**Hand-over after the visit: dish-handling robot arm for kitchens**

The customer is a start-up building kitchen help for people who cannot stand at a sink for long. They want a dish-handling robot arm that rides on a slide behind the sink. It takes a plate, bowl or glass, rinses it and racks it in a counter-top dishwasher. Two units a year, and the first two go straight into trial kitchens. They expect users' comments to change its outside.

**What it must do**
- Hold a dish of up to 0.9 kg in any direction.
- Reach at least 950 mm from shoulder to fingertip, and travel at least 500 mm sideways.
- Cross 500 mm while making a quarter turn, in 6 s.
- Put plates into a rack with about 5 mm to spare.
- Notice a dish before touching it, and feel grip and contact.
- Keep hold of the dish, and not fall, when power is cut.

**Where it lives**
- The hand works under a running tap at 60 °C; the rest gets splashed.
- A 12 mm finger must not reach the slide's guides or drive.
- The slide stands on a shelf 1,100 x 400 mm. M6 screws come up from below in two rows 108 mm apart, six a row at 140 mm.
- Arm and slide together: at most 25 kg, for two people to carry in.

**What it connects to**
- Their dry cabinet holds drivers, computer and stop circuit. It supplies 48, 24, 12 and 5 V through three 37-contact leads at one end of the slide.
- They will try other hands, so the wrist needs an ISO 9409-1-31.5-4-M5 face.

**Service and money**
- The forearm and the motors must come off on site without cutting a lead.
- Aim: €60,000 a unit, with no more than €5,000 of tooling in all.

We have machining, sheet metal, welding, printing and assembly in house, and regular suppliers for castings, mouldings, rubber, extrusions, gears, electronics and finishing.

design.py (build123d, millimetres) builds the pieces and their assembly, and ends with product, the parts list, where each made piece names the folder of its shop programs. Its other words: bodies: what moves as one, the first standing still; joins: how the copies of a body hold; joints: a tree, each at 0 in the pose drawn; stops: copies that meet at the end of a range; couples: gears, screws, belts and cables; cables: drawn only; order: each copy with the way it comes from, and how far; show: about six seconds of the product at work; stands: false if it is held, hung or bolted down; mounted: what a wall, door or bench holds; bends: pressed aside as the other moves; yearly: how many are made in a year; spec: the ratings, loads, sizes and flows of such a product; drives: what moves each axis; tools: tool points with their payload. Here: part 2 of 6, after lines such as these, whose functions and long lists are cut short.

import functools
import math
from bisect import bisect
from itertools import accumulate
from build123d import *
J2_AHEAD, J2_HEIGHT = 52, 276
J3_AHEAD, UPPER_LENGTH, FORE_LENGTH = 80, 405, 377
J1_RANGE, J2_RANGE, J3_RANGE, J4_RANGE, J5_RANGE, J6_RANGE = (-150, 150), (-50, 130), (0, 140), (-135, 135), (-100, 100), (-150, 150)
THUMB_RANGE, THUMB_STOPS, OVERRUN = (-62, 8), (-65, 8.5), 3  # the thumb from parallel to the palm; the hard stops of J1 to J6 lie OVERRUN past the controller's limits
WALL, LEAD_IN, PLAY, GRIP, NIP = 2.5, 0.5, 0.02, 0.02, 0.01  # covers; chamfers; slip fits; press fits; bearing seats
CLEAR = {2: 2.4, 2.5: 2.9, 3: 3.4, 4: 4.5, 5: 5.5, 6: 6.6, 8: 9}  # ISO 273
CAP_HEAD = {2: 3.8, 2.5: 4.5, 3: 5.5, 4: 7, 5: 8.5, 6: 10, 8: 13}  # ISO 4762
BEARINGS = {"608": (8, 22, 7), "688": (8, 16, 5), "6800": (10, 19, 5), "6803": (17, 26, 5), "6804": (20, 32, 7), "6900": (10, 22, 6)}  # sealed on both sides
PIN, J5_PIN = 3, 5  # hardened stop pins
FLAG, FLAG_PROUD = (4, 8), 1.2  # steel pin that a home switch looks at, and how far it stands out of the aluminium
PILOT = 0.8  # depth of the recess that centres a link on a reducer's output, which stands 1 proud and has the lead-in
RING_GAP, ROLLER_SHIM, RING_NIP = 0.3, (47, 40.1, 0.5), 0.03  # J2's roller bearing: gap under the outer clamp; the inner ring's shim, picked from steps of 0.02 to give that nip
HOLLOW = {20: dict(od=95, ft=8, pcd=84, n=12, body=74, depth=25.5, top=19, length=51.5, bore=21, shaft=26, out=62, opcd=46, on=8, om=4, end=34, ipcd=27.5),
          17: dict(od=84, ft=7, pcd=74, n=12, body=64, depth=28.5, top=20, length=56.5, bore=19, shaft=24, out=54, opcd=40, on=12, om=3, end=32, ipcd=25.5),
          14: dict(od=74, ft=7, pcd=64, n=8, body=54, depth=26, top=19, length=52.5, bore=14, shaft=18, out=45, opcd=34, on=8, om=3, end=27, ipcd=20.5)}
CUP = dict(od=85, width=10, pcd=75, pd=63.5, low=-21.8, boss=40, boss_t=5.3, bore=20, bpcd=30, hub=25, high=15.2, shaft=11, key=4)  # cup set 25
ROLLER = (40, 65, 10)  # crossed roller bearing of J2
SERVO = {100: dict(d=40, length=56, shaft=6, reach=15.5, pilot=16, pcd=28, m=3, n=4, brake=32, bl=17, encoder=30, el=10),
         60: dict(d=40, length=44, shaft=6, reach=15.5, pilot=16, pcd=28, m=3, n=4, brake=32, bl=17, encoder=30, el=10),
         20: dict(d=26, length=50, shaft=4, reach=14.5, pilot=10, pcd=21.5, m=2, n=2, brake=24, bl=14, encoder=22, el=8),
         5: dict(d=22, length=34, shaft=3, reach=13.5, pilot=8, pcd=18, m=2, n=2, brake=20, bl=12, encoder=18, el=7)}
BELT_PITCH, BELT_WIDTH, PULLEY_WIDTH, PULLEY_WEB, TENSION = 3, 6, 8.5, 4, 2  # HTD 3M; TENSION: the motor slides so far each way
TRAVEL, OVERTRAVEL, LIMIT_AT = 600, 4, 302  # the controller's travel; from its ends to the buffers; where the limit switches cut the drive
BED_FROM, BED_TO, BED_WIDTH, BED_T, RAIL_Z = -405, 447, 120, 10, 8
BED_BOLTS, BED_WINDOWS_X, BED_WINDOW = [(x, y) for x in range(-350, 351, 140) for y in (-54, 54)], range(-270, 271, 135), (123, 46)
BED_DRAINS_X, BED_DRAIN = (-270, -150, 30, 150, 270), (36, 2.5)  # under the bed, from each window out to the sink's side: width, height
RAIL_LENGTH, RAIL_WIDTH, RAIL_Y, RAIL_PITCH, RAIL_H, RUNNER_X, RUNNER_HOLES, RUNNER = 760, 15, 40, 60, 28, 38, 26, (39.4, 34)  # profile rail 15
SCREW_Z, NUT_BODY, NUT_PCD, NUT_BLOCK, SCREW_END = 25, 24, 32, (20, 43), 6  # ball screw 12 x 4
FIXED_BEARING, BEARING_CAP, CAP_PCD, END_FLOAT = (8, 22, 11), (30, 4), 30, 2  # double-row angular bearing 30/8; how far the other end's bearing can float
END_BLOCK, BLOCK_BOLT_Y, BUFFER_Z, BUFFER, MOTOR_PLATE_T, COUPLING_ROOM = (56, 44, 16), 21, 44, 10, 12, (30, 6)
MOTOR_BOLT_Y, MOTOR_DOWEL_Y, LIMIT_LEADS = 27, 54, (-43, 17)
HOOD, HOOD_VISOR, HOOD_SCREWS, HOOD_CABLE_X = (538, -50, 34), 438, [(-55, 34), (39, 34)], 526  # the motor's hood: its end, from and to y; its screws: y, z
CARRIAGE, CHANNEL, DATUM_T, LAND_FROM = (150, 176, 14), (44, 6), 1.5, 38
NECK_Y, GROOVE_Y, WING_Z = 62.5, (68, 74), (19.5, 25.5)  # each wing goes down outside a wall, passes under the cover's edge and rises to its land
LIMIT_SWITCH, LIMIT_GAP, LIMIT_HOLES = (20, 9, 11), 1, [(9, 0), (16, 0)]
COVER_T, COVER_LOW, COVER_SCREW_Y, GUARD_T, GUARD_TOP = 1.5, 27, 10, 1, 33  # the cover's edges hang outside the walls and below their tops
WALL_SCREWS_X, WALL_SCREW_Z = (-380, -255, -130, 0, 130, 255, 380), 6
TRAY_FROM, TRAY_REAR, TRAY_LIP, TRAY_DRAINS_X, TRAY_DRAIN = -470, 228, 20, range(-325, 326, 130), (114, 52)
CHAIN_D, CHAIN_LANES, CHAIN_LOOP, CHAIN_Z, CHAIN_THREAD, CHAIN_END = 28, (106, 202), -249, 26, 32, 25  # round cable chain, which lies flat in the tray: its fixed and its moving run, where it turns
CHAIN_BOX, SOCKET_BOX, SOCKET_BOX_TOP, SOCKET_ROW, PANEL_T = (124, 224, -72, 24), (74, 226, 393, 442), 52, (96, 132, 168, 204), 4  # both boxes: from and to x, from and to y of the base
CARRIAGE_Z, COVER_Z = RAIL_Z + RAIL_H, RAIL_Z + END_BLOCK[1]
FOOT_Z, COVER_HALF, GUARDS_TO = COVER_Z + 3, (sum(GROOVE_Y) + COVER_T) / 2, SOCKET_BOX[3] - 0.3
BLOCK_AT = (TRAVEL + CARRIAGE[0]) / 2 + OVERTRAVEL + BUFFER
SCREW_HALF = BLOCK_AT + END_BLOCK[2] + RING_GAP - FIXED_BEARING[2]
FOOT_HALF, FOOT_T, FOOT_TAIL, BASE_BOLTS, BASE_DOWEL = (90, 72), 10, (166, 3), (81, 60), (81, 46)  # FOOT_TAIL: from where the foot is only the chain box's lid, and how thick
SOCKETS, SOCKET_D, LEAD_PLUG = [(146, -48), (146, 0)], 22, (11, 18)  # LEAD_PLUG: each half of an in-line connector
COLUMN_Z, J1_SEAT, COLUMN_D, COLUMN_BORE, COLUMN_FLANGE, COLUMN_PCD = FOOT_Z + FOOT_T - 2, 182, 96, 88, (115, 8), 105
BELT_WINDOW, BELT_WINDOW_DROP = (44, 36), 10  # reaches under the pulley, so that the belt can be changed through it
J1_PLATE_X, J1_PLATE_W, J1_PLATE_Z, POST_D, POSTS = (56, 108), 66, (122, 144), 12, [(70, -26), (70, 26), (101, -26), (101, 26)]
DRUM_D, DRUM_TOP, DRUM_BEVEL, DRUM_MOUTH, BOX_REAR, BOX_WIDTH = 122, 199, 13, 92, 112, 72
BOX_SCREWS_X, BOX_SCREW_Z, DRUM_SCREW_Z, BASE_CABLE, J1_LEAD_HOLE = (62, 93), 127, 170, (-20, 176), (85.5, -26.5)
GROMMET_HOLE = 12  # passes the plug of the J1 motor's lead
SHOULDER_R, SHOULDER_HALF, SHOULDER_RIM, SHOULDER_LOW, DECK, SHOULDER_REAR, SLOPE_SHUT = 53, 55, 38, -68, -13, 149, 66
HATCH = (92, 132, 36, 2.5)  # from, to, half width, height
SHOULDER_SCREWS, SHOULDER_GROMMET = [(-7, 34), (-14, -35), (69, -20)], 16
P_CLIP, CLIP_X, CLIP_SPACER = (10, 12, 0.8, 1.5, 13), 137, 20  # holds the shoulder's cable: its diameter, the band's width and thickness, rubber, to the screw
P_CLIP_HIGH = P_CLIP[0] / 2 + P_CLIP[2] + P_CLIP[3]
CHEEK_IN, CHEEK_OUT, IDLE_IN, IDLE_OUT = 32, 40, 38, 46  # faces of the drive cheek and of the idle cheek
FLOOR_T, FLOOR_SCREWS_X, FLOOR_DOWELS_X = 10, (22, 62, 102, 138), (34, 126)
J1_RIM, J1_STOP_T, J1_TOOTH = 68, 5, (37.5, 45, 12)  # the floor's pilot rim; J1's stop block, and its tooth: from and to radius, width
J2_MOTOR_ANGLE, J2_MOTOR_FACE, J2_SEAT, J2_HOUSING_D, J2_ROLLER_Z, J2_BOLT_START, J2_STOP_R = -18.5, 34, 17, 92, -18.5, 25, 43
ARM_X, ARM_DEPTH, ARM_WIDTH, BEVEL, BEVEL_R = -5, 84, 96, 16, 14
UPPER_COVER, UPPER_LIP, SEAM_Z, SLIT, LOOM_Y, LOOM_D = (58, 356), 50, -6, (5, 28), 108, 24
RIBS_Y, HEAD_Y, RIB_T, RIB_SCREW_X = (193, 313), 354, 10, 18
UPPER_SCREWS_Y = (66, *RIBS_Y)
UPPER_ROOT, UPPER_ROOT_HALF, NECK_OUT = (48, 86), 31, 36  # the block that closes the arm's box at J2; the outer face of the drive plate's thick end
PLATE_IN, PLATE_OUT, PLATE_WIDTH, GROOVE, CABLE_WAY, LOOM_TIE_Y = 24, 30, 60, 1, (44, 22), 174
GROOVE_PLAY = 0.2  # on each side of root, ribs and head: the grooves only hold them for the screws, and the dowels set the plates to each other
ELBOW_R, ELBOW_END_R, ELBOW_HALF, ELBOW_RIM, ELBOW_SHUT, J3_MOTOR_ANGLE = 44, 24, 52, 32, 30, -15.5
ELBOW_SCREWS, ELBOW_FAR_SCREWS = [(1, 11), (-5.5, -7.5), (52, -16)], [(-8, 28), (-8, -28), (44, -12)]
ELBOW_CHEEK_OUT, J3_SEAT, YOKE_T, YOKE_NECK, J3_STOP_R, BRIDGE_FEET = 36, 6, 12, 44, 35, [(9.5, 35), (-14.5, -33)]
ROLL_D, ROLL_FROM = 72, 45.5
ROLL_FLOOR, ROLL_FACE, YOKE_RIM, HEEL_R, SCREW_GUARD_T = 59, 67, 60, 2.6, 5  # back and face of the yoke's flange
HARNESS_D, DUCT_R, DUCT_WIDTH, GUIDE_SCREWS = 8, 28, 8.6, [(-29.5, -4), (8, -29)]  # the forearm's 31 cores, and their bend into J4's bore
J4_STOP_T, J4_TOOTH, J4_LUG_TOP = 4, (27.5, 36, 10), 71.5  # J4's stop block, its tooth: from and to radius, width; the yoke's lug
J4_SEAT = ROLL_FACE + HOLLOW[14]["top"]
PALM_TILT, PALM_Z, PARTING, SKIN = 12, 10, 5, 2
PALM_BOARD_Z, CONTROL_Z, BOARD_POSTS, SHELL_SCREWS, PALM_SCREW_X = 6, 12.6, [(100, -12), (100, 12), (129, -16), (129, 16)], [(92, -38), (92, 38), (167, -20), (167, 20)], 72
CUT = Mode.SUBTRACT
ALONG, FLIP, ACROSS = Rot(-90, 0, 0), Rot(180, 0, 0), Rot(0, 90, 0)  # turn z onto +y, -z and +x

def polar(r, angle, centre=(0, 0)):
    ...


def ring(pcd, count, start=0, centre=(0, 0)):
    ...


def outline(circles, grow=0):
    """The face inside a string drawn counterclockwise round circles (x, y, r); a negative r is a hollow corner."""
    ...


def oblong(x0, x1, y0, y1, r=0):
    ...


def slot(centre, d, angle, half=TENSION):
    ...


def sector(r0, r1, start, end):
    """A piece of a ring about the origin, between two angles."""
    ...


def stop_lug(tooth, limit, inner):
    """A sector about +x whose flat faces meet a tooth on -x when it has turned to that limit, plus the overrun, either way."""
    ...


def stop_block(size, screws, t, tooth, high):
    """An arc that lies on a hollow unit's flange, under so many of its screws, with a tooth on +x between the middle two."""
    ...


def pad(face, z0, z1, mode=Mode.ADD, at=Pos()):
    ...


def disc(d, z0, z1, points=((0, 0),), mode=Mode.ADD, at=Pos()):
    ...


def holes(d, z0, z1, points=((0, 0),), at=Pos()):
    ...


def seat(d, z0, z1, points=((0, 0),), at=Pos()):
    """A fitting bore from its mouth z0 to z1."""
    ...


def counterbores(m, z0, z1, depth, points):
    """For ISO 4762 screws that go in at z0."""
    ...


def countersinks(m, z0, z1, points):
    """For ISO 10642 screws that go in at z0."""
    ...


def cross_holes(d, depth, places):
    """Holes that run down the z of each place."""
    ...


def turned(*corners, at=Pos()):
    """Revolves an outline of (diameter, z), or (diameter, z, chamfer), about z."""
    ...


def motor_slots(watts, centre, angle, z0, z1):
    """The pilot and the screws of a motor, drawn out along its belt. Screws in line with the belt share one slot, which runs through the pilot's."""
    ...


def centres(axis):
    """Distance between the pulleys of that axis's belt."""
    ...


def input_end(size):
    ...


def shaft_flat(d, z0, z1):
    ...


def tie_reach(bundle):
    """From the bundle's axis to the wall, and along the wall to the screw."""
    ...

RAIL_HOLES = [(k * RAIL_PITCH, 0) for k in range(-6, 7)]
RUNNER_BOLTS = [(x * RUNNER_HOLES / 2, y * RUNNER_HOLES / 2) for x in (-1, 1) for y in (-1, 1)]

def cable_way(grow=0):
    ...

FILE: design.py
def make_button_cell():
    with BuildPart() as cell:
        turned((0, 0), (12, 0), (12, PALM_BOARD_Z - SKIN - 1.2, 0.3), (0, PALM_BOARD_Z - SKIN - 1.2))
    return cell.part


# ======================================================================== Slide

RAIL_SCREWS = [(x, y) for x, _ in RAIL_HOLES for y in (-RAIL_Y, RAIL_Y)]
RUNNERS = [(x, y) for x in (-RUNNER_X, RUNNER_X) for y in (-RAIL_Y, RAIL_Y)]
RUNNER_SCREWS = [(x + u, y + v) for x, y in RUNNERS for u, v in RUNNER_BOLTS]
BLOCK_SCREWS, COVER_SCREWS = [[(x * (BLOCK_AT + END_BLOCK[2] / 2), y * half) for x in (-1, 1) for y in (-1, 1)] for half in (BLOCK_BOLT_Y, COVER_SCREW_Y)]
MOTOR_BOLTS, MOTOR_DOWELS = [[(BED_TO - MOTOR_PLATE_T / 2, y * half) for y in (-1, 1)] for half in (MOTOR_BOLT_Y, MOTOR_DOWEL_Y)]
SOCKET_BOX_SCREWS = [(x, z) for x in (SOCKET_BOX[0] + 4, SOCKET_BOX[1] - 4) for z in (RAIL_Z + 4, SOCKET_BOX_TOP - 6)]
NUT_SCREWS, CAP_SCREWS = [(x, y) for x in (-5, 5) for y in (-17, 17)], ring(CAP_PCD, 4, 45)
FOOT_BOLTS, FOOT_DOWELS = [(x * BASE_BOLTS[0], y * BASE_BOLTS[1]) for x in (-1, 1) for y in (-1, 1)], [(way * BASE_DOWEL[0], way * BASE_DOWEL[1]) for way in (-1, 1)]
BLOCK_LOW, BLOCK_TOP, NUT_TOP = RAIL_Z - SCREW_Z, COVER_Z - SCREW_Z, CARRIAGE_Z + CHANNEL[1] - SCREW_Z
LIMIT_X, LIMIT_Y = LIMIT_AT + RUNNER_X + RUNNER[0] / 2 - 4, (RUNNER[1] + LIMIT_SWITCH[1]) / 2 + LIMIT_GAP - RAIL_Y  # they look at the leading runner's steel flank
LIMIT_SCREWS = [(way * (LIMIT_X + x), LIMIT_Y) for way in (-1, 1) for x, _ in LIMIT_HOLES]


def bed_edge(way, xs, out=0):
    """Places on the bed's front (1) or rear (-1) edge that look outward."""
    return [Pos(x, way * (BED_WIDTH / 2 + out), WALL_SCREW_Z) * Rot(-90 * way, 0, 0) for x in xs]


def make_bed():  # its seats and shoulders, milled in one clamping, set both rails and the screw's blocks; it is bolted from below, behind the counter
    with BuildPart() as bed:
        pad(oblong(BED_FROM, BED_TO, -BED_WIDTH / 2, BED_WIDTH / 2), 0, BED_T)
        pad(oblong(BED_FROM, BED_TO, -END_BLOCK[0] / 2 - PLAY, END_BLOCK[0] / 2 + PLAY), RAIL_Z, BED_T, CUT)
        for way in (-1, 1):  # each rail is pushed against the inner shoulder
            pad(oblong(BED_FROM, BED_TO, *sorted((way * (RAIL_Y - RAIL_WIDTH / 2), way * (RAIL_Y + RAIL_WIDTH / 2 + 1.5)))), RAIL_Z, BED_T, CUT)
        pad(oblong(BLOCK_AT + END_BLOCK[2], BED_TO, -BED_WIDTH / 2, BED_WIDTH / 2), RAIL_Z, BED_T, CUT)
        for x in BED_WINDOWS_X:
            pad(oblong(x - BED_WINDOW[0] / 2, x + BED_WINDOW[0] / 2, -BED_WINDOW[1] / 2, BED_WINDOW[1] / 2, 8), 0, BED_T, CUT)
        for x in BED_DRAINS_X:
            pad(oblong(x - BED_DRAIN[0] / 2, x + BED_DRAIN[0] / 2, 0, BED_WIDTH), 0, BED_DRAIN[1], CUT)
        holes(4, 0, BED_T, RAIL_SCREWS + BLOCK_SCREWS + MOTOR_BOLTS)
        holes(4 - GRIP, 0, BED_T, MOTOR_DOWELS)
        holes(3, 0, BED_T, LIMIT_SCREWS)
        holes(6, 0, BED_T, BED_BOLTS)
        cross_holes(3, 10, bed_edge(1, WALL_SCREWS_X) + bed_edge(-1, WALL_SCREWS_X))
    return bed.part


def standing_block(rear, front, thickness, corner, bolt_y):
    pad(oblong(-rear, front, BLOCK_LOW, BLOCK_TOP, corner), 0, thickness)
    places = [Pos(x, BLOCK_TOP, thickness / 2) * ALONG for x in (-bolt_y, bolt_y)]
    cross_holes(CLEAR[4], END_BLOCK[1], places)
    cross_holes(CAP_HEAD[4] + 0.5, 6, places)


def make_screw_block():  # holds a bearing of the ball screw, a buffer and the cover; the bearing is clamped at the motor's end and floats at the other
    width, _, t = END_BLOCK
    with BuildPart() as block:
        standing_block(width / 2, width / 2, t, 0.3, BLOCK_BOLT_Y)
        seat(FIXED_BEARING[1] + PLAY / 2, t, SCREW_HALF - BLOCK_AT)
        holes(FIXED_BEARING[1] - 4, 0, t)
        holes(3, 0, t, CAP_SCREWS)
        holes(4, 0, t, [(0, BUFFER_Z - SCREW_Z)])
        cross_holes(3, 9, [Pos(x, BLOCK_TOP, t / 2) * ALONG for x in (-COVER_SCREW_Y, COVER_SCREW_Y)])
    return block.part


def make_bearing_cap():  # clamps the fixed bearing's outer ring
    side, t = BEARING_CAP
    with BuildPart() as cap:
        pad(oblong(-side / 2, side / 2, -side / 2, side / 2, 4), 0, t)
        holes(FIXED_BEARING[1] - 4, 0, t)
        holes(CLEAR[3], 0, t, CAP_SCREWS)
    return cap.part


def make_slide_motor_plate():  # holds the slide's motor and closes that end; it runs on to the rear as the panel of the four sockets
    m, (room, deep), panel_face = SERVO[60], COUPLING_ROOM, SOCKET_BOX[3] - BED_TO + MOTOR_PLATE_T
    with BuildPart() as plate:
        standing_block(SOCKET_BOX[1], BED_WIDTH / 2, MOTOR_PLATE_T, 2, MOTOR_BOLT_Y)
        pad(oblong(-SOCKET_BOX[1], -BED_WIDTH / 2 + 0.2, BLOCK_LOW, BLOCK_TOP), 0, panel_face, CUT)
        pad(oblong(-room / 2, room / 2, BLOCK_LOW, BLOCK_TOP), 0, deep, CUT)  # open above, so that a key reaches the coupling's clamp
        seat(m["pilot"], MOTOR_PLATE_T, 0)
        holes(CLEAR[3], 0, MOTOR_PLATE_T, ring(m["pcd"], m["n"], 45) + [(-x, z - SCREW_Z) for x, z in SOCKET_BOX_SCREWS])
        holes(3, 0, MOTOR_PLATE_T, [(y, z - SCREW_Z) for y, z in HOOD_SCREWS])
        holes(8.1, 0, MOTOR_PLATE_T, [(LIMIT_LEADS[0], LIMIT_LEADS[1] - SCREW_Z)])
        holes(SOCKET_D + 0.2, 0, MOTOR_PLATE_T, [(-x, CHAIN_Z - SCREW_Z) for x in SOCKET_ROW])
        cross_holes(4 + PLAY, 8, [Pos(y, BLOCK_LOW, MOTOR_PLATE_T / 2) * Rot(90, 0, 0) for _, y in MOTOR_DOWELS])
    return plate.part


HOOD_GROMMET, ALONG_SLIDE = Pos(HOOD_CABLE_X, HOOD[1] + WALL, SCREW_Z) * Rot(90, 0, 0), Plane.YZ.location


def make_motor_hood():  # sheds splashes from the slide's motor, and laps over the cover's end; open below for air
    (end, rear, front), eaves = HOOD, COVER_Z + COVER_T + 0.3
    with BuildPart() as hood:
        pad(oblong(BED_TO, end, rear, front), 2, eaves + SKIN)
        fillet(hood.edges().filter_by(lambda edge: edge.center().X > BED_TO + 1 and edge.center().Z > 3), 3)
        pad(oblong(HOOD_VISOR, BED_TO, rear + 3, front - 3), eaves, eaves + SKIN)
        for y, z in HOOD_SCREWS:
            pad(oblong(y - 6, y + 6, z - 7, z + 7, 2), BED_TO, BED_TO + 4, at=ALONG_SLIDE)
        pad(oblong(BED_TO - 5, end - SKIN, rear + WALL, front - SKIN, 1), 0, eaves, CUT)
        holes(CLEAR[3], BED_TO, BED_TO + 4, HOOD_SCREWS, ALONG_SLIDE)
        holes(GROMMET_HOLE, 0, WALL, at=HOOD_GROMMET)
        pad(oblong(-3.2, 3.2, -SCREW_Z, 0), 0, WALL, CUT, HOOD_GROMMET)  # the lead is laid in from below
    return hood.part


def make_nut_block():  # joins the ball nut to the carriage
    length, width = NUT_BLOCK
    with BuildPart() as block:
        pad(oblong(-width / 2, width / 2, -15, NUT_TOP, 1), 0, length)
        seat(NUT_BODY + PLAY, 0, length)
        holes(4, 0, length, ring(NUT_PCD, 4, 45))
        cross_holes(4, 12, [Pos(y, NUT_TOP, length / 2 + x) * ALONG for x, y in NUT_SCREWS])
    return block.part


def make_carriage():  # rides on four runners under the cover; its wings wind out to four lands, on which a dowel and a diamond pin place the base
    (length, width, t), (inner, outer), top = CARRIAGE, GROOVE_Y, FOOT_Z - CARRIAGE_Z
    low, floor = [z - CARRIAGE_Z for z in WING_Z]
    with BuildPart() as plate:
        pad(oblong(-length / 2, length / 2, -width / 2, width / 2, 4), low, top)
        pad(oblong(-length, length, -NECK_Y, NECK_Y), low, -DATUM_T, CUT)
        pad(oblong(-length, length, -RAIL_Y - RUNNER[1] / 2 - 1, RAIL_Y + RUNNER[1] / 2), -DATUM_T, 0, CUT)  # the front runners are pushed against this edge
        pad(oblong(-length, length, -CHANNEL[0] / 2, CHANNEL[0] / 2), 0, CHANNEL[1], CUT)
        pad(oblong(-length, length, -outer, outer), t, top, CUT)
        for way in (-1, 1):
            pad(oblong(-length, length, *sorted((way * inner, way * outer))), floor, top, CUT)  # the cover's edge hangs in here
            pad(oblong(-LAND_FROM, LAND_FROM, *sorted((way * (NECK_Y - 2), way * width)), 8), low, top, CUT)
            pad(oblong(-15, 15, *sorted((way * 26, way * 53)), 8), 0, t, CUT)
            pad(oblong(*sorted((way * 20, way * 63)), -16, 16, 8), 0, t, CUT)
        counterbores(4, t, 0, 6.5, RUNNER_SCREWS)
        counterbores(4, t, 0, 4.5, NUT_SCREWS)
        holes(8, top, top - 16, [(y, -x) for x, y in FOOT_BOLTS])
        seat(6 - GRIP, top, low, [(y, -x) for x, y in FOOT_DOWELS])
    return plate.part


def channel(x0, x1, y0, y1, legs, t):
    """Sheet bent to a U along x, with an inner radius of one thickness: its web lies on z = 0 and its legs rise to those heights."""
    across = Plane.YZ.location
    with BuildPart() as sheet:
        pad(oblong(y0, y1, 0, 2 * max(legs), 2 * t), x0, x1, at=across)
        pad(oblong(y0 + t, y1 - t, t, 3 * max(legs), t), x0, x1, CUT, across)
        for y, high in zip((y0, y1), legs):
            pad(oblong(y - (y1 - y0) / 2, y + (y1 - y0) / 2, high, 3 * max(legs)), x0, x1, CUT, across)
    return sheet.part


COVER_FROM, COVER_LEG = BED_FROM - 2, COVER_Z + COVER_T - COVER_LOW
TRAY_DRAINS = [(x, -sum(CHAIN_LANES) / 2) for x in TRAY_DRAINS_X]


def make_slide_cover():  # keeps fingers, cloths and splashes off the screw and the rails
    """Built on its back."""
    with BuildPart() as cover:
        add(channel(COVER_FROM, GUARDS_TO, -COVER_HALF, COVER_HALF, (COVER_LEG, COVER_LEG), COVER_T))
        holes(CLEAR[3], 0, COVER_T, COVER_SCREWS)
    return cover.part


def make_splash_wall():  # closes the slide on the sink's side, and leaves the bed's drains free
    with BuildPart() as wall:
        pad(oblong(BED_FROM, BED_TO, BED_DRAIN[1], GUARD_TOP, 2), 0, GUARD_T)
        holes(CLEAR[3], 0, GUARD_T, [(x, WALL_SCREW_Z) for x in WALL_SCREWS_X])
    return wall.part


def make_end_plate():  # closes the slide's far end, and carries the cover across its whole width
    half = COVER_HALF - COVER_T - 0.3
    with BuildPart() as plate:
        pad(oblong(0.3 - BED_WIDTH / 2, BED_WIDTH / 2 - 0.3, 0.5 - SCREW_Z, BLOCK_TOP, 2), 0, GUARD_T)
        pad(oblong(-half, half, GUARD_TOP + 0.5 - SCREW_Z, BLOCK_TOP, 2), 0, GUARD_T)
        holes(CLEAR[3], 0, GUARD_T, CAP_SCREWS)
    return plate.part


def drain(centre):
    (x, y), (length, width) = centre, TRAY_DRAIN
    return oblong(x - length / 2, x + length / 2, y - width / 2, y + width / 2, 10)


def make_chain_tray():  # the cable chain lies in it, and its inner leg closes the slide's rear
    with BuildPart() as tray:
        add(channel(TRAY_FROM, GUARDS_TO, -TRAY_REAR, -BED_WIDTH / 2, (TRAY_LIP, GUARD_TOP), GUARD_T))
        for centre in TRAY_DRAINS:
            pad(drain(centre), 0, GUARD_T, CUT)
        cross_holes(CLEAR[3], GUARD_T, bed_edge(-1, WALL_SCREWS_X, GUARD_T))
    return tray.part


CHAIN_ENDS = [Pos(x, y, CHAIN_Z) * Rot(90, 0, 0) for x, y in zip(CHAIN_LANES, (SOCKET_BOX[2], CHAIN_BOX[2]))]
ROW_SOCKETS, ROW_WALL = [Pos(x, BED_TO, CHAIN_Z) * ALONG for x in SOCKET_ROW], BED_TO - SOCKET_BOX[3]
CHAIN_BOX_SCREWS = [(x, y) for x in (CHAIN_BOX[0] + 4, CHAIN_BOX[1] - 4) for y in (CHAIN_BOX[2] + 4, CHAIN_BOX[3] - 4)]


def make_socket_box():  # a hood on the tray, screwed to the back of the sockets' panel at four corners; the chain ends in it
    x0, x1, y0, y1 = SOCKET_BOX
    corners = [(x, -z) for x, z in SOCKET_BOX_SCREWS]
    with BuildPart() as hood:
        pad(oblong(*SOCKET_BOX), GUARD_T, SOCKET_BOX_TOP)
        fillet(hood.edges().filter_by(lambda edge: edge.center().Y < y1 - 1 and edge.center().Z > 2), 2)
        pad(oblong(x0 + WALL, x1 - WALL, y0 + PANEL_T, y1 + 5, 1), 0, SOCKET_BOX_TOP - WALL, CUT)
        pad(oblong(x0 + 1, x1 - 1, y1 - WALL, y1), GUARD_T, RAIL_Z + 2)  # sill under the panel
        disc(7.6, y1 - 14, y1, corners, at=ALONG)
        holes(2.3, y1 - 11, y1, corners, ALONG)
        cross_holes(CHAIN_THREAD + 0.4, PANEL_T, CHAIN_ENDS[:1])
    return hood.part


def make_chain_box():  # hangs under the foot's two sockets and takes the chain's moving end
    x0, x1, y0, y1 = CHAIN_BOX
    with BuildPart() as box:
        pad(oblong(*CHAIN_BOX, 4), 4, FOOT_Z)
        pad(oblong(x0 + WALL, x1 - WALL, y0 + PANEL_T, y1 - WALL, 1), 4 + WALL, FOOT_Z, CUT)
        disc(7.6, FOOT_Z - 12, FOOT_Z, CHAIN_BOX_SCREWS)
        holes(2.3, FOOT_Z - 10, FOOT_Z, CHAIN_BOX_SCREWS)
        cross_holes(CHAIN_THREAD + 0.4, PANEL_T, CHAIN_ENDS[1:])
        holes(3, 4, 4 + WALL, [(x0 + 8, y1 - 8)])  # drain
    return box.part


# ======================================================================== Base

J1_FLANGE = ring(HOLLOW[20]["pcd"], HOLLOW[20]["n"], 105)  # the first six hold the stop block too
J1_HOME, J1_FLANGE_TOP, J1_TOOTH_TOP = (-HOLLOW[20]["pcd"] / 2, 0), J1_SEAT + HOLLOW[20]["ft"], J2_HEIGHT + SHOULDER_LOW - 1.5
J1_MOTOR = (centres(1), 0)
J1_PULLEY_TOP = J1_SEAT + input_end(20) + PULLEY_WIDTH - PULLEY_WEB
J1_MOTOR_FACE, BELT_WINDOW_Z = J1_PULLEY_TOP - SERVO[60]["reach"], J1_PULLEY_TOP - PULLEY_WIDTH / 2 - BELT_WINDOW_DROP - COLUMN_Z
BOX_SCREWS = [Pos(x, way * BOX_WIDTH / 2, BOX_SCREW_Z) * Rot(-90 * way, 0, 0) for way in (-1, 1) for x in BOX_SCREWS_X]
DRUM_SCREW = Pos(-DRUM_D / 2, 0, DRUM_SCREW_Z) * Rot(0, -90, 0)


def make_base_foot():  # centres the column and holds the two sockets
    (x, y), (_, rear, _, side) = FOOT_HALF, CHAIN_BOX
    with BuildPart() as foot:
        pad(outline([(8 - x, 8 - y, 8), (rear - 4, 4 - y, 4), (rear - 4, side - 4, 4), (BOX_REAR + 12, side + 8, -8), (BOX_REAR - 4, BOX_WIDTH / 2 - 2, 8), (x - 8, y - 8, 8), (8 - x, y - 8, 8)]), 0, FOOT_T)
        pad(oblong(FOOT_TAIL[0], rear, -y, y), FOOT_TAIL[1], FOOT_T, CUT)
        pad(oblong(-2 * x, -DRUM_D / 2 - 4, -LAND_FROM, LAND_FROM, 8), 0, FOOT_T, CUT)
        seat(COLUMN_FLANGE[0] + 0.1, FOOT_T, COLUMN_Z - FOOT_Z)
        holes(COLUMN_BORE, 0, FOOT_T)
        holes(4, 0, FOOT_T, ring(COLUMN_PCD, 6, 30))
        holes(CLEAR[8], 0, FOOT_T, FOOT_BOLTS)
        seat(6 + PLAY, 0, FOOT_T, FOOT_DOWELS)
        counterbores(4, 0, FOOT_T, 4.5, POSTS)
        holes(SOCKET_D + 0.2, 0, FOOT_T, SOCKETS)
        counterbores(3, FOOT_T, 0, FOOT_T - FOOT_TAIL[1], CHAIN_BOX_SCREWS)
    return foot.part


def make_base_column():  # seat of the J1 reducer, with a window for its belt
    top, (flange, t) = J1_SEAT - COLUMN_Z, COLUMN_FLANGE
    with BuildPart() as column:
        turned((COLUMN_BORE, 0, LEAD_IN), (flange, 0, LEAD_IN), (flange, t, LEAD_IN), (COLUMN_D, t), (COLUMN_D, top, LEAD_IN), (HOLLOW[20]["body"], top, 1), (HOLLOW[20]["body"], top - 16), (COLUMN_BORE, top - 16))
        holes(CLEAR[4], 0, t, ring(COLUMN_PCD, 6, 30))
        holes(3, top, top - 11, J1_FLANGE)
        pad(oblong(-BELT_WINDOW[1] / 2, BELT_WINDOW[1] / 2, -BELT_WINDOW[0] / 2, BELT_WINDOW[0] / 2, 6), 0, flange, CUT, Pos(0, 0, BELT_WINDOW_Z) * ACROSS)
        cross_holes(3, 8, [Pos(0, 0, -COLUMN_Z) * DRUM_SCREW * Pos(0, 0, (COLUMN_D - DRUM_D) / 2 + 0.1)])
    return column.part


def make_j1_stop():  # the floor's lug meets its tooth both ways, and the home switch looks at the tooth's top
    return stop_block(20, 6, J1_STOP_T, J1_TOOTH, J1_TOOTH_TOP - J1_FLANGE_TOP)


def make_motor_post():  # stands under the J1 motor plate
    length = J1_PLATE_Z[0] - FOOT_Z - FOOT_T
    with BuildPart() as post:
        turned((0, 0), (POST_D, 0, LEAD_IN), (POST_D, length, LEAD_IN), (0, length))
        holes(4, 0, 12)
        holes(4, length, length - 12)
    return post.part


def make_j1_motor_plate():  # the motor slides in it to tension the belt
    low, high = J1_PLATE_Z
    with BuildPart() as plate:
        pad(oblong(*J1_PLATE_X, -J1_PLATE_W / 2, J1_PLATE_W / 2, 5), low, high)
        pad(oblong(J1_PLATE_X[0] - 10, J1_PLATE_X[1] + 10, -20.5, 20.5), low, J1_MOTOR_FACE, CUT)
        motor_slots(60, J1_MOTOR, 0, low, high)
        counterbores(4, high, low, 5, POSTS)
        holes(8.1, low, high, [J1_LEAD_HOLE])
        pad(oblong(J1_LEAD_HOLE[0] - 2.75, J1_LEAD_HOLE[0] + 2.75, -J1_PLATE_W, J1_LEAD_HOLE[1]), low, high, CUT)  # the lead is laid in from the side
        cross_holes(3, 10, [place * Pos(0, 0, (J1_PLATE_W - BOX_WIDTH) / 2) for place in BOX_SCREWS])
    return plate.part


def drum(wall):
    d, top = DRUM_D - 2 * wall, DRUM_TOP - wall
    with BuildPart() as skin:
        turned((0, FOOT_Z + FOOT_T), (d, FOOT_Z + FOOT_T), (d, top, DRUM_BEVEL - 0.6 * wall), (0, top))
        fillet(skin.edges().filter_by(GeomType.CIRCLE).filter_by(lambda e: e.center().Z > DRUM_TOP - 20), 5 - wall)
    return skin.part


def motor_box(wall):
    with BuildPart() as box:
        pad(oblong(30, BOX_REAR - wall, wall - BOX_WIDTH / 2, BOX_WIDTH / 2 - wall, 7 - wall), FOOT_Z + FOOT_T, DRUM_TOP - wall - 0.5)
        fillet(box.edges().group_by(Axis.Z)[-1], 4 - wall)
    return box.part


def make_base_cover():
    with BuildPart() as cover:
        add(drum(0))
        add(drum(WALL), mode=CUT)
        pad(oblong(30, BOX_REAR, WALL - BOX_WIDTH / 2, BOX_WIDTH / 2 - WALL), FOOT_Z, DRUM_TOP - DRUM_BEVEL - 4, CUT)  # open to the motor's box
        holes(DRUM_MOUTH, DRUM_TOP - 8, DRUM_TOP)
        disc(9, -1, (COLUMN_D - DRUM_D) / 2, at=DRUM_SCREW)
        cross_holes(CLEAR[3], 14, [DRUM_SCREW])
        holes(6.4, 1, -1, at=DRUM_SCREW)
    return cover.part


def make_base_motor_cover():  # lifts off the J1 motor and belt with the shoulder turned aside
    with BuildPart() as cover:
        add(motor_box(0))
        add(motor_box(WALL), mode=CUT)
        add(drum(-0.25), mode=CUT)
        holes(DRUM_MOUTH + 8, DRUM_TOP - 8, DRUM_TOP)
        for place in BOX_SCREWS:
            disc(9, -1, (J1_PLATE_W - BOX_WIDTH) / 2, at=place)
        cross_holes(CLEAR[3], 14, BOX_SCREWS)
        holes(GROMMET_HOLE, BOX_REAR - 5, BOX_REAR + 1, at=Pos(0, *BASE_CABLE) * ACROSS)
    return cover.part


# ======================================================================== Shoulder

J2_MOTOR = polar(centres(2), J2_MOTOR_ANGLE)
J2_BOLTS, CLAMP_BOLTS, HUB_BOLTS = ring(CUP["pcd"], 12, J2_BOLT_START), ring(CUP["pcd"], 6, J2_BOLT_START + 15), ring(CUP["bpcd"], 8)
HUB_PIN_ANGLE = 22.5
HUB_DOWELS = ring(CUP["bpcd"], 2, HUB_PIN_ANGLE)
FLOOR_Y, SHOULDER_CABLE_Y = SHOULDER_LOW + FLOOR_T / 2, SHOULDER_LOW + FLOOR_T + CLIP_SPACER + P_CLIP_HIGH
FLOOR_SCREWS, FLOOR_DOWELS = [(x, FLOOR_Y) for x in FLOOR_SCREWS_X], [(x, FLOOR_Y) for x in FLOOR_DOWELS_X]
J1_OUTPUT = J1_SEAT + HOLLOW[20]["top"]
CUP_FLOOR = J2_SEAT + CUP["low"]
PLATE_X, PLATE_TOP = (ARM_X - PLATE_WIDTH / 2, ARM_X + PLATE_WIDTH / 2), HEAD_Y + RIB_T / 2
J2_HOME = polar(J2_STOP_R, 130)
SLOPE_FOOT = (SHOULDER_R + 6) * math.sqrt(2) - DECK - 6  # the slope is tangent to the round end at 45 degrees
SHOULDER = [(0, 0, SHOULDER_R), (3, SHOULDER_LOW + 7, 7), (SHOULDER_REAR - 7, SHOULDER_LOW + 7, 7), (SHOULDER_REAR - 7, DECK - 7, 7), (SLOPE_FOOT, DECK + 6, -6)]
CHEEK = [(0, 0, SHOULDER_R - 3), (11, SHOULDER_LOW + 4, 4), (SHOULDER_REAR - 7, SHOULDER_LOW + 4, 4), (SHOULDER_REAR - 7, DECK - 7, 4), (SLOPE_FOOT, DECK + 6, -9)]


def make_shoulder_floor():  # is centred on the J1 output and carries both cheeks
    """Built about J1, with its underside on z = 0."""
    u, down = HOLLOW[20], J1_OUTPUT - J2_HEIGHT - SHOULDER_LOW
    with BuildSketch() as rim:
        Circle(J1_RIM / 2)
        add(stop_lug(J1_TOOTH, J1_RANGE[1], J1_RIM / 2 - 1))
        fillet(rim.vertices().filter_by(lambda v: 0 < v.X < J1_RIM / 2), 3.1)
    with BuildPart() as floor:
        pad(oblong(-47, SHOULDER_REAR - 3 - J2_AHEAD, -CHEEK_IN, IDLE_IN, 3), 0, FLOOR_T)
        pad(rim.face(), down - PILOT, 0)
        holes(u["out"] + PLAY, down - PILOT, down)
        holes(u["shaft"] + 2, down, down + 2)
        counterbores(4, FLOOR_T, down, 6.5, ring(u["opcd"], u["on"]))
        pad(oblong(48, 78, 14 - CHEEK_IN, IDLE_IN - 14, 6), FLOOR_T, 3, CUT)
        holes(3, 0, FLOOR_T, [J1_HOME])
        holes(5, 0, FLOOR_T, [(CLIP_X - J2_AHEAD, P_CLIP[4])])
        for d, deep, xs in ((4, 11, FLOOR_SCREWS_X), (5 + PLAY, 9, FLOOR_DOWELS_X)):
            cross_holes(d, deep, [Pos(x - J2_AHEAD, y, FLOOR_T / 2) * Rot(math.copysign(90, -y), 0, 0) for x in xs for y in (-CHEEK_IN, IDLE_IN)])
    return floor.part

def make_shoulder_drive_cheek():  # holds the circular spline, the input bearing and the J2 motor
    spline_top, (_, bearing, width) = J2_SEAT + CUP["width"], BEARINGS["6900"]
    with BuildPart() as cheek:
        pad(outline(CHEEK), CHEEK_IN, CHEEK_OUT)
        disc(J2_HOUSING_D, spline_top - 2.5, CHEEK_IN)
        seat(CUP["od"], spline_top - 2.5, spline_top)
        holes(66, spline_top, spline_top + 1)
        holes(36, spline_top, CHEEK_OUT - 1 - width)
        seat(bearing - NIP, CHEEK_OUT - 1 - width, CHEEK_OUT - 1)
        holes(bearing - 4, CHEEK_IN, CHEEK_OUT)
        counterbores(4, CHEEK_OUT, spline_top, 4.5, J2_BOLTS)
        counterbores(4, CHEEK_OUT, CHEEK_IN, 4, FLOOR_SCREWS)
        holes(5 - GRIP, CHEEK_IN, CHEEK_OUT, FLOOR_DOWELS)
        pad(oblong(J2_MOTOR[0] - 23, J2_MOTOR[0] + 23, J2_MOTOR[1] - 21, 0, 8), CHEEK_IN, J2_MOTOR_FACE, CUT)
        motor_slots(100, J2_MOTOR, J2_MOTOR_ANGLE, CHEEK_IN, CHEEK_OUT)
        holes(3, CHEEK_OUT, CHEEK_OUT - 9, SHOULDER_SCREWS)
    return cheek.part


def make_shoulder_idle_cheek():  # holds the far bearing of J2, its stops and its home switch
    _, bearing, width = BEARINGS["6804"]
    with BuildPart() as cheek:
        pad(outline(CHEEK), -IDLE_OUT, -IDLE_IN)
        seat(bearing - NIP, -IDLE_IN, -IDLE_IN - width)
        holes(bearing - 4, -IDLE_OUT, -IDLE_IN)
        counterbores(4, -IDLE_OUT, -IDLE_IN, 4, FLOOR_SCREWS)
        pad(oblong(J2_MOTOR[0] - 23, J2_MOTOR[0] + 27, J2_MOTOR[1] - 19, 10, 12), -IDLE_OUT, -IDLE_IN, CUT)
        holes(3, -IDLE_OUT, -IDLE_IN, SHOULDER_SCREWS + [J2_HOME])
        holes(5 - GRIP, -IDLE_OUT, -IDLE_IN, FLOOR_DOWELS)
        pad(oblong(PLATE_X[1], PLATE_X[1] + 12, 27, 42, 2), -IDLE_IN, -PLATE_IN - 4, at=Rot(0, 0, J2_RANGE[0] - OVERRUN))  # the drive plate's edges meet these lugs
        pad(oblong(PLATE_X[0] - 12, PLATE_X[0], 13, 30, 2), -IDLE_IN, -PLATE_IN - 4, at=Rot(0, 0, J2_RANGE[1] + OVERRUN))
    return cheek.part


def make_j2_housing():  # seats the circular spline and the crossed roller bearing
    low, (_, bearing, width) = J2_ROLLER_Z + RING_GAP, ROLLER
    with BuildPart() as housing:
        turned((bearing - NIP, low, LEAD_IN), (84, low, LEAD_IN), (84, 6), (J2_HOUSING_D, 10), (J2_HOUSING_D, J2_SEAT + 7, LEAD_IN), (CUP["od"], J2_SEAT + 7, LEAD_IN), (CUP["od"], J2_SEAT),
               (66, J2_SEAT), (66, CUP_FLOOR - 1.2), (57, CUP_FLOOR - 1.2), (57, J2_ROLLER_Z + width), (bearing - NIP, J2_ROLLER_Z + width))
        holes(4, J2_SEAT, J2_SEAT - 15, J2_BOLTS)
        holes(3, low, low + 11, CLAMP_BOLTS)
    return housing.part


def make_j2_clamp_ring():  # bears on the roller bearing's outer ring alone
    with BuildPart() as clamp:
        turned((57, -4.5, LEAD_IN), (84, -4.5, LEAD_IN), (84, 0, LEAD_IN), (57, 0))
        countersinks(3, -4.5, 0, CLAMP_BOLTS)
    return clamp.part


def make_j2_hub():  # takes the torque from the flexspline to the upper arm
    bore, shoulder = ROLLER[0] + NIP, J2_ROLLER_Z + ROLLER[2] + ROLLER_SHIM[2]
    top, end, journal = CUP_FLOOR + 5, -IDLE_OUT + 1, BEARINGS["6804"][0] - PLAY / 2
    with BuildPart() as hub:
        turned((12, end), (journal, end, LEAD_IN), (journal, J2_ROLLER_Z + RING_NIP), (bore, J2_ROLLER_Z + RING_NIP, LEAD_IN), (bore, shoulder), (47, shoulder), (47, CUP_FLOOR, LEAD_IN),
               (CUP["bore"] - PLAY / 2, CUP_FLOOR), (CUP["bore"] - PLAY / 2, top, 0.3), (BEARINGS["688"][1] - NIP, top, 0.3), (BEARINGS["688"][1] - NIP, CUP_FLOOR), (12, CUP_FLOOR))
        holes(CLEAR[6], CUP_FLOOR, J2_ROLLER_Z, HUB_BOLTS)
        holes(PIN - GRIP, CUP_FLOOR, J2_ROLLER_Z, HUB_DOWELS)
    return hub.part


def hub_ring(outside, t, dowels=()):
    with BuildPart() as washer:
        turned((CUP["bore"] + 0.1, 0, 0.3), (outside, 0, 0.3), (outside, t, 0.3), (CUP["bore"] + 0.1, t, 0.3))
        holes(CLEAR[6], 0, t, HUB_BOLTS)
        for centre in dowels:
            holes(PIN + PLAY, 0, t, [centre])
    return washer.part


def make_j2_inner_clamp():  # clamps the roller bearing's inner ring
    return hub_ring(47, J2_ROLLER_Z + PLATE_IN, HUB_DOWELS)


def make_flexspline_washer():  # spreads the screws' load over the flexspline's boss
    return hub_ring(CUP["boss"], 4.5)


J2_KEY_Z, J2_PULLEY_Z = J2_SEAT + 7.5, J2_MOTOR_FACE + SERVO[100]["reach"] - PULLEY_WIDTH


def make_j2_input_shaft():  # the wave generator is keyed to it, and held between its collar and the upper bearing
    step, end, shoulder = J2_SEAT + CUP["high"] - 0.2, J2_PULLEY_Z + PULLEY_WIDTH, CUP_FLOOR + BEARINGS["688"][2] + 0.1
    small, fit, big = [d - PLAY / 2 for d in (BEARINGS["688"][0], CUP["shaft"], BEARINGS["6900"][0])]
    with BuildPart() as shaft:
        turned((0, CUP_FLOOR + 0.3), (small, CUP_FLOOR + 0.3, LEAD_IN), (small, shoulder), (10, shoulder), (10, J2_SEAT - 3), (15, J2_SEAT - 3), (15, J2_SEAT),
               (fit, J2_SEAT), (fit, step - LEAD_IN), (big, step), (big, end, LEAD_IN), (0, end))
        pad(slot((0, 0), CUP["key"], 0, 4), CUP["shaft"] / 2 - 2.5, 10, CUT, Pos(0, 0, J2_KEY_Z) * ACROSS)
        shaft_flat(BEARINGS["6900"][0], J2_PULLEY_Z + 1, end)
    return shaft.part


def cover_bosses(points, low, face, way=1):
    """Screw bosses from a side cover's face down to the frame, with sunk seats for button heads."""
    disc(7, way * low, way * (face - 1), points)
    disc(9.4, way * (face - 3.5), way * (face - 1), points)
    holes(CLEAR[3], way * low, way * face, points)
    holes(6.2, way * (face - 1.5), way * face, points)


def dish(circles, half):
    """A flat-faced cover from the middle of the link out to half."""
    with BuildPart() as cover:
        pad(outline(circles), 0.15, half)
        fillet(cover.edges().group_by(Axis.Z)[-1], 3)
        pad(outline(circles, -WALL), 0, half - WALL, CUT)
    return cover.part


def shoulder_cover(cheek):
    """cheek: the outer face of the cheek that it is screwed to."""
    x0, x1, half, high = HATCH
    with BuildPart() as cover:
        add(dish(SHOULDER, SHOULDER_HALF))
        pad(oblong(-60, SLOPE_SHUT, -80, 60), 0, SHOULDER_RIM, CUT)  # the upper arm swings here
        pad(oblong(4, SHOULDER_REAR - WALL, -80, SHOULDER_LOW + 8), 0, cheek + 0.5, CUT)
        pad(outline([(x0, DECK - 1, 0), (x1, DECK - 1, 0), (x1 - 1.5, DECK + high - 1.5, 1.5), (x0 + 1.5, DECK + high - 1.5, 1.5)]), 0.15, half)
        cover_bosses(SHOULDER_SCREWS, cheek, SHOULDER_HALF)
        holes(SHOULDER_GROMMET, SHOULDER_REAR - 5, SHOULDER_REAR + 1, at=Pos(0, SHOULDER_CABLE_Y, 0) * ACROSS)
    return cover.part


def make_shoulder_cover():
    return shoulder_cover(CHEEK_OUT)


def mirrored(shape):
    with BuildPart() as other:
        add(shape.mirror(Plane.XY))
    return other.part


def make_shoulder_far_cover():
    return mirrored(shoulder_cover(IDLE_OUT))


# ======================================================================== Upper arm

LOOM_TIE = (ARM_X + tie_reach(LOOM_D)[1], LOOM_TIE_Y)
LOW_RIB_SCREWS, TOP_RIB_SCREWS = [[(ARM_X + way * RIB_SCREW_X, y) for y in ys for way in (-1, 1)] for ys in (RIBS_Y[:1], (RIBS_Y[1], HEAD_Y))]
UPPER_ROOT_SCREWS = [(ARM_X + way * (UPPER_ROOT_HALF - 7), y) for y in (UPPER_ROOT[0] + 6, UPPER_ROOT[1] - 6) for way in (-1, 1)]
CHEEK_DOWELS = [(ARM_X, RIBS_Y[1]), (ARM_X, HEAD_Y)]  # through each elbow cheek and its plate
RIB_HALF, TAB = PLATE_IN + GROOVE, 2.5
UPPER_SCREWS = [Pos(ARM_X + way * ARM_DEPTH / 2, y, 0) * Rot(0, 90 * way, 0) for way in (-1, 1) for y in UPPER_SCREWS_Y]


def upper_plate_features(way):
    for low, high in (UPPER_ROOT, *[(y - RIB_T / 2, y + RIB_T / 2) for y in RIBS_Y], (HEAD_Y - RIB_T / 2, HEAD_Y + RIB_T)):
        pad(oblong(-60, 60, low - GROOVE_PLAY, high + GROOVE_PLAY), way * PLATE_IN, way * RIB_HALF, CUT)
    for low, high in ((UPPER_ROOT[1] + 14, RIBS_Y[0] - 26), (RIBS_Y[0] + 20, RIBS_Y[1] - 20)):
        pad(oblong(ARM_X - 16, ARM_X + 16, low, high, 15), way * PLATE_IN, way * PLATE_OUT, CUT)
    holes(CLEAR[4], way * PLATE_IN, way * PLATE_OUT, LOW_RIB_SCREWS + TOP_RIB_SCREWS)
    holes(4 + PLAY, way * PLATE_IN, way * PLATE_OUT, CHEEK_DOWELS)


def make_upper_drive_plate():  # runs from the J2 hub up to the elbow, and is twice as thick until the box is closed
    with BuildPart() as plate:
        pad(outline([(ARM_X, 0, PLATE_WIDTH / 2), (PLATE_X[1] - 3, PLATE_TOP - 3, 3), (PLATE_X[0] + 3, PLATE_TOP - 3, 3)]), -NECK_OUT, -PLATE_IN)
        pad(oblong(-60, 60, UPPER_ROOT[1] + 2, PLATE_TOP), -NECK_OUT, -PLATE_OUT, CUT)
        seat(CUP["bore"] + PLAY / 2, -PLATE_IN, -NECK_OUT)
        holes(6, -NECK_OUT, -PLATE_IN, HUB_BOLTS)
        holes(PIN + PLAY, -NECK_OUT, -PLATE_IN, HUB_DOWELS)
        holes(FLAG[0] - GRIP, -NECK_OUT, -PLATE_IN, [J2_HOME])
        holes(4, -PLATE_OUT, -PLATE_IN, [LOOM_TIE])
        counterbores(4, -NECK_OUT, -PLATE_IN, NECK_OUT - PLATE_OUT, UPPER_ROOT_SCREWS)
        upper_plate_features(-1)
    return plate.part


def make_upper_side_plate():  # closes the upper arm's box on the belt side
    with BuildPart() as plate:
        pad(oblong(*PLATE_X, UPPER_ROOT[0], PLATE_TOP, 3), PLATE_IN, PLATE_OUT)
        upper_plate_features(1)
        countersinks(4, PLATE_OUT, PLATE_IN, UPPER_ROOT_SCREWS)
    return plate.part


def make_upper_root():  # joins the two plates just clear of the J2 housing
    with BuildPart() as block:
        pad(oblong(ARM_X - UPPER_ROOT_HALF, ARM_X + UPPER_ROOT_HALF, *UPPER_ROOT, 3), -RIB_HALF, RIB_HALF)
        pad(oblong(ARM_X - 23, ARM_X + 23, UPPER_ROOT[0] + 4, UPPER_ROOT[1] - 4, 14), -RIB_HALF, RIB_HALF, CUT)
        for way in (-1, 1):
            holes(4, way * RIB_HALF, way * (RIB_HALF - 12.5), UPPER_ROOT_SCREWS)
        cross_holes(3, 9, [Pos(ARM_X + way * UPPER_ROOT_HALF, UPPER_SCREWS_Y[0], 0) * Rot(0, 90 * way, 0) for way in (-1, 1)])
    return block.part


def rib_features():
    pad(cable_way(), -RIB_T / 2, RIB_T / 2, CUT)
    cross_holes(4, 12.5, [Pos(x, way * RIB_HALF, 0) * Rot(-90 * way, 0, 0) for x in (-RIB_SCREW_X, RIB_SCREW_X) for way in (-1, 1)])
    cross_holes(4 - GRIP, 11, [Pos(0, way * RIB_HALF, 0) * Rot(-90 * way, 0, 0) for way in (-1, 1)])


def make_upper_rib():  # joins the two plates and passes the loom
    half = ARM_DEPTH / 2 - WALL - TAB
    with BuildPart() as rib:
        pad(oblong(-half, half, -RIB_HALF, RIB_HALF, 4), -RIB_T / 2, RIB_T / 2)
        rib_features()
        cross_holes(3, 10, [Pos(way * half, 0, 0) * Rot(0, 90 * way, 0) for way in (-1, 1)])
    return rib.part


def make_upper_head():
    with BuildPart() as head:
        disc(76, -RIB_T / 2, RIB_T / 2)
        pad(oblong(-40, 24, -RIB_HALF, RIB_HALF), -RIB_T / 2, RIB_T / 2, Mode.INTERSECT)
        rib_features()
        pad(oblong(0, 40, -CABLE_WAY[1] / 2, CABLE_WAY[1] / 2), -RIB_T / 2, RIB_T / 2, CUT)
    return head.part


def bevelled(depth):
    """Corners of the arm's section: depth along x, ARM_WIDTH across, bevelled and rounded."""
    x, y, lean = depth / 2 - BEVEL_R, ARM_WIDTH / 2 - BEVEL_R, BEVEL - BEVEL_R * (2 - math.sqrt(2))
    return [(x, y - lean, BEVEL_R), (x - lean, y, BEVEL_R), (lean - x, y, BEVEL_R), (-x, y - lean, BEVEL_R),
            (-x, lean - y, BEVEL_R), (lean - x, -y, BEVEL_R), (x - lean, -y, BEVEL_R), (x, lean - y, BEVEL_R)]


def upper_sleeve(way):
    low, high = UPPER_COVER
    with BuildPart() as sleeve:
        pad(outline(bevelled(ARM_DEPTH)), UPPER_LIP, high, at=Pos(ARM_X, 0, 0) * ALONG)
        pad(outline(bevelled(ARM_DEPTH), -WALL), 0, high, CUT, Pos(ARM_X, 0, 0) * ALONG)
        holes(2 * low, -60, 60)  # clears the shoulder's round end
        pad(outline([(0, 0, 0), (60, 0, 0), (60, low + 4, 0), (0, low, 0)]), -60, 60, CUT)
        pad(oblong(-60, 60, 0, 400), SEAM_Z + 0.1 * way, -60 * way, CUT)
        holes(LOOM_D + 8, 0, 60, at=Pos(0, LOOM_Y, SEAM_Z) * ACROSS)
        pad(outline([(SEAM_Z, high - SLIT[1], 1), (SEAM_Z + SLIT[0] / 2, high + 1, 0), (SEAM_Z - SLIT[0] / 2, high + 1, 0)]), 0, 60, CUT, Rot(0, -90, 0))
    return sleeve.part


def make_upper_cover():
    with BuildPart() as cover:
        add(upper_sleeve(1))
        for place in UPPER_SCREWS:
            holes(CLEAR[3], 0, -WALL, at=place)
    return cover.part


def make_upper_far_cover():
    with BuildPart() as cover:
        add(upper_sleeve(-1))
        for way in (-1, 1):
            for y, t in zip(UPPER_SCREWS_Y, (ARM_DEPTH / 2 - WALL - UPPER_ROOT_HALF, TAB, TAB)):  # tabs that the other cover laps over
                x = ARM_X + way * (ARM_DEPTH / 2 - WALL)
                pad(oblong(*sorted((x, x - way * t)), y - 5.5, y + 5.5), SEAM_Z - 12, 6)
        cross_holes(CLEAR[3], ARM_DEPTH / 2 - UPPER_ROOT_HALF, UPPER_SCREWS)
    return cover.part


# ======================================================================== Elbow

J3_MOTOR = polar(centres(3), J3_MOTOR_ANGLE)
ELBOW = [(0, 0, ELBOW_R), (*J3_MOTOR, ELBOW_END_R)]
TAIL_SCREWS, TAIL_DOWELS = [[(x + J3_AHEAD, y - UPPER_LENGTH) for x, y in points] for points in (TOP_RIB_SCREWS, CHEEK_DOWELS)]
TAIL = (J3_AHEAD + ARM_X - RIB_SCREW_X - 6, J3_AHEAD + ARM_X + RIB_SCREW_X + 6, RIBS_Y[1] - UPPER_LENGTH - 7)
J3_FLANGE, YOKE_FACE = ring(HOLLOW[17]["pcd"], HOLLOW[17]["n"]), J3_SEAT - HOLLOW[17]["top"]
J3_HOME, J3_PULLEY_Z = polar(J3_STOP_R, 160), PLATE_OUT + SERVO[60]["reach"] - PULLEY_WIDTH
ROLL_BOLTS = [polar(HOLLOW[14]["opcd"] / 2, a) for a in (22.5, 157.5, 202.5, 247.5, 292.5, 337.5)]  # the other two of the eight lie under the yoke
J4_FLANGE = ring(HOLLOW[14]["pcd"], 8, 22.5)
J4_HOME, J4_STOP_BOLTS, J4_BOLTS = J4_FLANGE[0], J4_FLANGE[3:5], J4_FLANGE[1:3] + J4_FLANGE[5:]
J3_FLAG, J4_FLAG, J4_FLANGE_FACE = (0, J3_STOP_R), (HOLLOW[14]["pcd"] / 2, 0), J4_SEAT - HOLLOW[14]["ft"]


def elbow_cheek(z0, z1):
    left, right, low = TAIL
    pad(outline([(0, 0, ELBOW_R - 3), (left - 8, -ELBOW_R - 5.5, -8), (left + 4, low + 4, 4), (right - 4, low + 4, 4), (right - 4, -ELBOW_R - 6, 4),
                 (*J3_MOTOR, ELBOW_END_R - 3)]), z0, z1)
    holes(CLEAR[4], z0, z1, TAIL_SCREWS)
    holes(4 + PLAY, z0, z1, TAIL_DOWELS)


def make_elbow_drive_cheek():  # holds the J3 reducer and its motor
    with BuildPart() as cheek:
        elbow_cheek(PLATE_OUT, ELBOW_CHEEK_OUT)
        disc(2 * ELBOW_R - 6, J3_SEAT, PLATE_OUT)
        seat(HOLLOW[17]["body"], J3_SEAT, ELBOW_CHEEK_OUT - 1.2)
        holes(54, J3_SEAT, ELBOW_CHEEK_OUT)
        holes(3, J3_SEAT, J3_SEAT + 11, J3_FLANGE)
        motor_slots(60, J3_MOTOR, J3_MOTOR_ANGLE, PLATE_OUT, ELBOW_CHEEK_OUT)
        holes(3, PLATE_OUT, ELBOW_CHEEK_OUT, ELBOW_SCREWS[2:])
        holes(3, ELBOW_CHEEK_OUT, ELBOW_CHEEK_OUT - 10, BRIDGE_FEET)
    return cheek.part


def make_elbow_idle_cheek():  # holds the far bearing of J3, its stops and its home switch
    _, bearing, width = BEARINGS["6803"]
    with BuildPart() as cheek:
        elbow_cheek(-ELBOW_CHEEK_OUT, -PLATE_OUT)
        pad(oblong(J3_MOTOR[0] - 20, 130, J3_MOTOR[1] - 19, 30, 14), -ELBOW_CHEEK_OUT, -PLATE_OUT, CUT)
        seat(bearing - NIP, -PLATE_OUT, -PLATE_OUT - width)
        holes(bearing - 3, -ELBOW_CHEEK_OUT, -PLATE_OUT)
        holes(3, -ELBOW_CHEEK_OUT, -PLATE_OUT, ELBOW_FAR_SCREWS + [J3_HOME])
        for way, angle in ((1, J3_RANGE[0] - OVERRUN), (-1, J3_RANGE[1] + OVERRUN)):  # the yoke's neck meets these lugs
            corners = [(way * (YOKE_NECK / 2 + 2), 26.5, 2), (way * 33.5, 13.5, 4.5), (way * (YOKE_NECK / 2 + 2), 30.5, 2)]
            pad(outline(corners[::way]), -PLATE_OUT, YOKE_FACE - YOKE_T / 2, at=Rot(0, 0, angle))
    return cheek.part


def make_pulley_bridge():  # spans the J3 pulley and takes two of the cover's screws
    top = ELBOW_HALF - WALL - 0.5
    with BuildPart() as bridge:
        pad(outline([(*foot, 5) for foot in BRIDGE_FEET]), top - 3, top)
        disc(9, ELBOW_CHEEK_OUT, top - 1, BRIDGE_FEET)
        counterbores(3, top, ELBOW_CHEEK_OUT, 3, BRIDGE_FEET)
        holes(3, top - 3, top, ELBOW_SCREWS[:2])
    return bridge.part


def make_screw_guard():  # the J3 reducer's screws lie sunk in it, so that the harness slides on a smooth ring
    u = HOLLOW[17]
    with BuildPart() as guard:
        turned((u["body"] + 0.4, 0, LEAD_IN), (u["od"], 0), (u["od"], SCREW_GUARD_T, 1), (u["body"] + 0.4, SCREW_GUARD_T))
        countersinks(3, SCREW_GUARD_T, 0, J3_FLANGE)
    return guard.part


def make_elbow_yoke():
    """One piece from the J3 output, on which it is centred, to the roll flange, which stands on a solid heel."""
    u, low, rim, half = HOLLOW[17], YOKE_FACE - YOKE_T, ROLL_FACE + PILOT, YOKE_NECK / 2
    with BuildPart() as yoke:
        disc(ROLL_D, ROLL_FROM, rim, at=ALONG)
        pad(oblong(-ROLL_D, ROLL_D, 0, ROLL_FLOOR), YOKE_FACE, ROLL_D, CUT)
        pad(outline([(0, 0, YOKE_RIM / 2), (half + 8, 24, -8), (half, ROLL_FROM, 0), (-half, ROLL_FROM, 0), (-half - 8, 24, -8)]), low, YOKE_FACE)
        pad(oblong(-half - HEEL_R, half + HEEL_R, ROLL_FROM - HEEL_R, ROLL_FROM), low, YOKE_FACE)
        holes(2 * HEEL_R, low, YOKE_FACE, [(way * (half + HEEL_R), ROLL_FROM - HEEL_R) for way in (-1, 1)])
        disc(YOKE_RIM, YOKE_FACE, YOKE_FACE + PILOT)
        holes(u["out"] + PLAY, YOKE_FACE + PILOT, YOKE_FACE)
        holes(u["shaft"] + 2, YOKE_FACE, YOKE_FACE - 2)
        holes(FLAG[0] - GRIP, low, YOKE_FACE, [J3_FLAG])
        seat(BEARINGS["6803"][0], low, YOKE_FACE)
        counterbores(3, low, YOKE_FACE, 4, ring(u["opcd"], u["on"]))
        holes(HOLLOW[14]["out"] + PLAY, ROLL_FACE, rim, at=ALONG)
        holes(21, ROLL_FLOOR, ROLL_FACE, at=ALONG)
        holes(CLEAR[3], ROLL_FLOOR, ROLL_FACE, ROLL_BOLTS, ALONG)
        holes(3, ROLL_FLOOR, rim, GUIDE_SCREWS, ALONG)
        pad(stop_lug((J4_TOOTH[0], ROLL_D / 2, J4_TOOTH[2]), J4_RANGE[1], J4_TOOTH[0]), ROLL_FACE, J4_LUG_TOP, at=ALONG)  # meets the stop block's tooth both ways
        holes(FLAG[0] - GRIP, ROLL_FLOOR, J4_LUG_TOP, [J4_FLAG], ALONG)
    return yoke.part


def make_elbow_trunnion():  # the yoke's far journal
    d, _, width = BEARINGS["6803"]
    low = YOKE_FACE - YOKE_T
    with BuildPart() as pin:
        turned((11, -PLATE_OUT - width), (d - PLAY / 2, -PLATE_OUT - width, LEAD_IN), (d - PLAY / 2, -PLATE_OUT), (19.5, -PLATE_OUT), (19.5, low), (d + 2 * GRIP, low), (d + 2 * GRIP, YOKE_FACE - 2.5, LEAD_IN), (11, YOKE_FACE - 2.5))
    return pin.part


DUCT_CENTRE = (DUCT_R, ROLL_FLOOR + 12)


def make_harness_guide():
    """Fills the roll flange out to a drum. Inside it the harness lies in a curved duct, which the yoke closes."""
    half, side, duct = DUCT_WIDTH / 2, YOKE_FACE + 0.2, Pos(*DUCT_CENTRE)
    with BuildPart() as blank:
        turned((0, ROLL_FROM), (ROLL_D, ROLL_FROM, LEAD_IN), (ROLL_D, ROLL_FLOOR), (0, ROLL_FLOOR), at=ALONG)
        pad(oblong(-ROLL_D, ROLL_D, 0, ROLL_FACE), -ROLL_D, side, CUT)
    with BuildPart() as guide:
        add(blank.part)
        holes(ROLL_D - 2 * WALL, ROLL_FROM + SKIN, ROLL_FLOOR, at=ALONG)
        pad(sector(DUCT_R - half - 1.6, DUCT_R + half + 1.6, 180, 300), side, half + 1.6, at=duct)
        disc(9.4, ROLL_FROM + 1, ROLL_FLOOR, GUIDE_SCREWS, at=ALONG)
        add(blank.part, mode=Mode.INTERSECT)
        pad(sector(DUCT_R - half, DUCT_R + half, 180, 300), YOKE_FACE, half, CUT, duct)
        holes(25, ROLL_FLOOR - 1.3, ROLL_FLOOR, at=ALONG)  # clears the bush
        holes(CLEAR[3], ROLL_FROM, ROLL_FLOOR, GUIDE_SCREWS, ALONG)
        holes(6.2, ROLL_FROM, ROLL_FLOOR - 6, GUIDE_SCREWS, ALONG)
    return guide.part
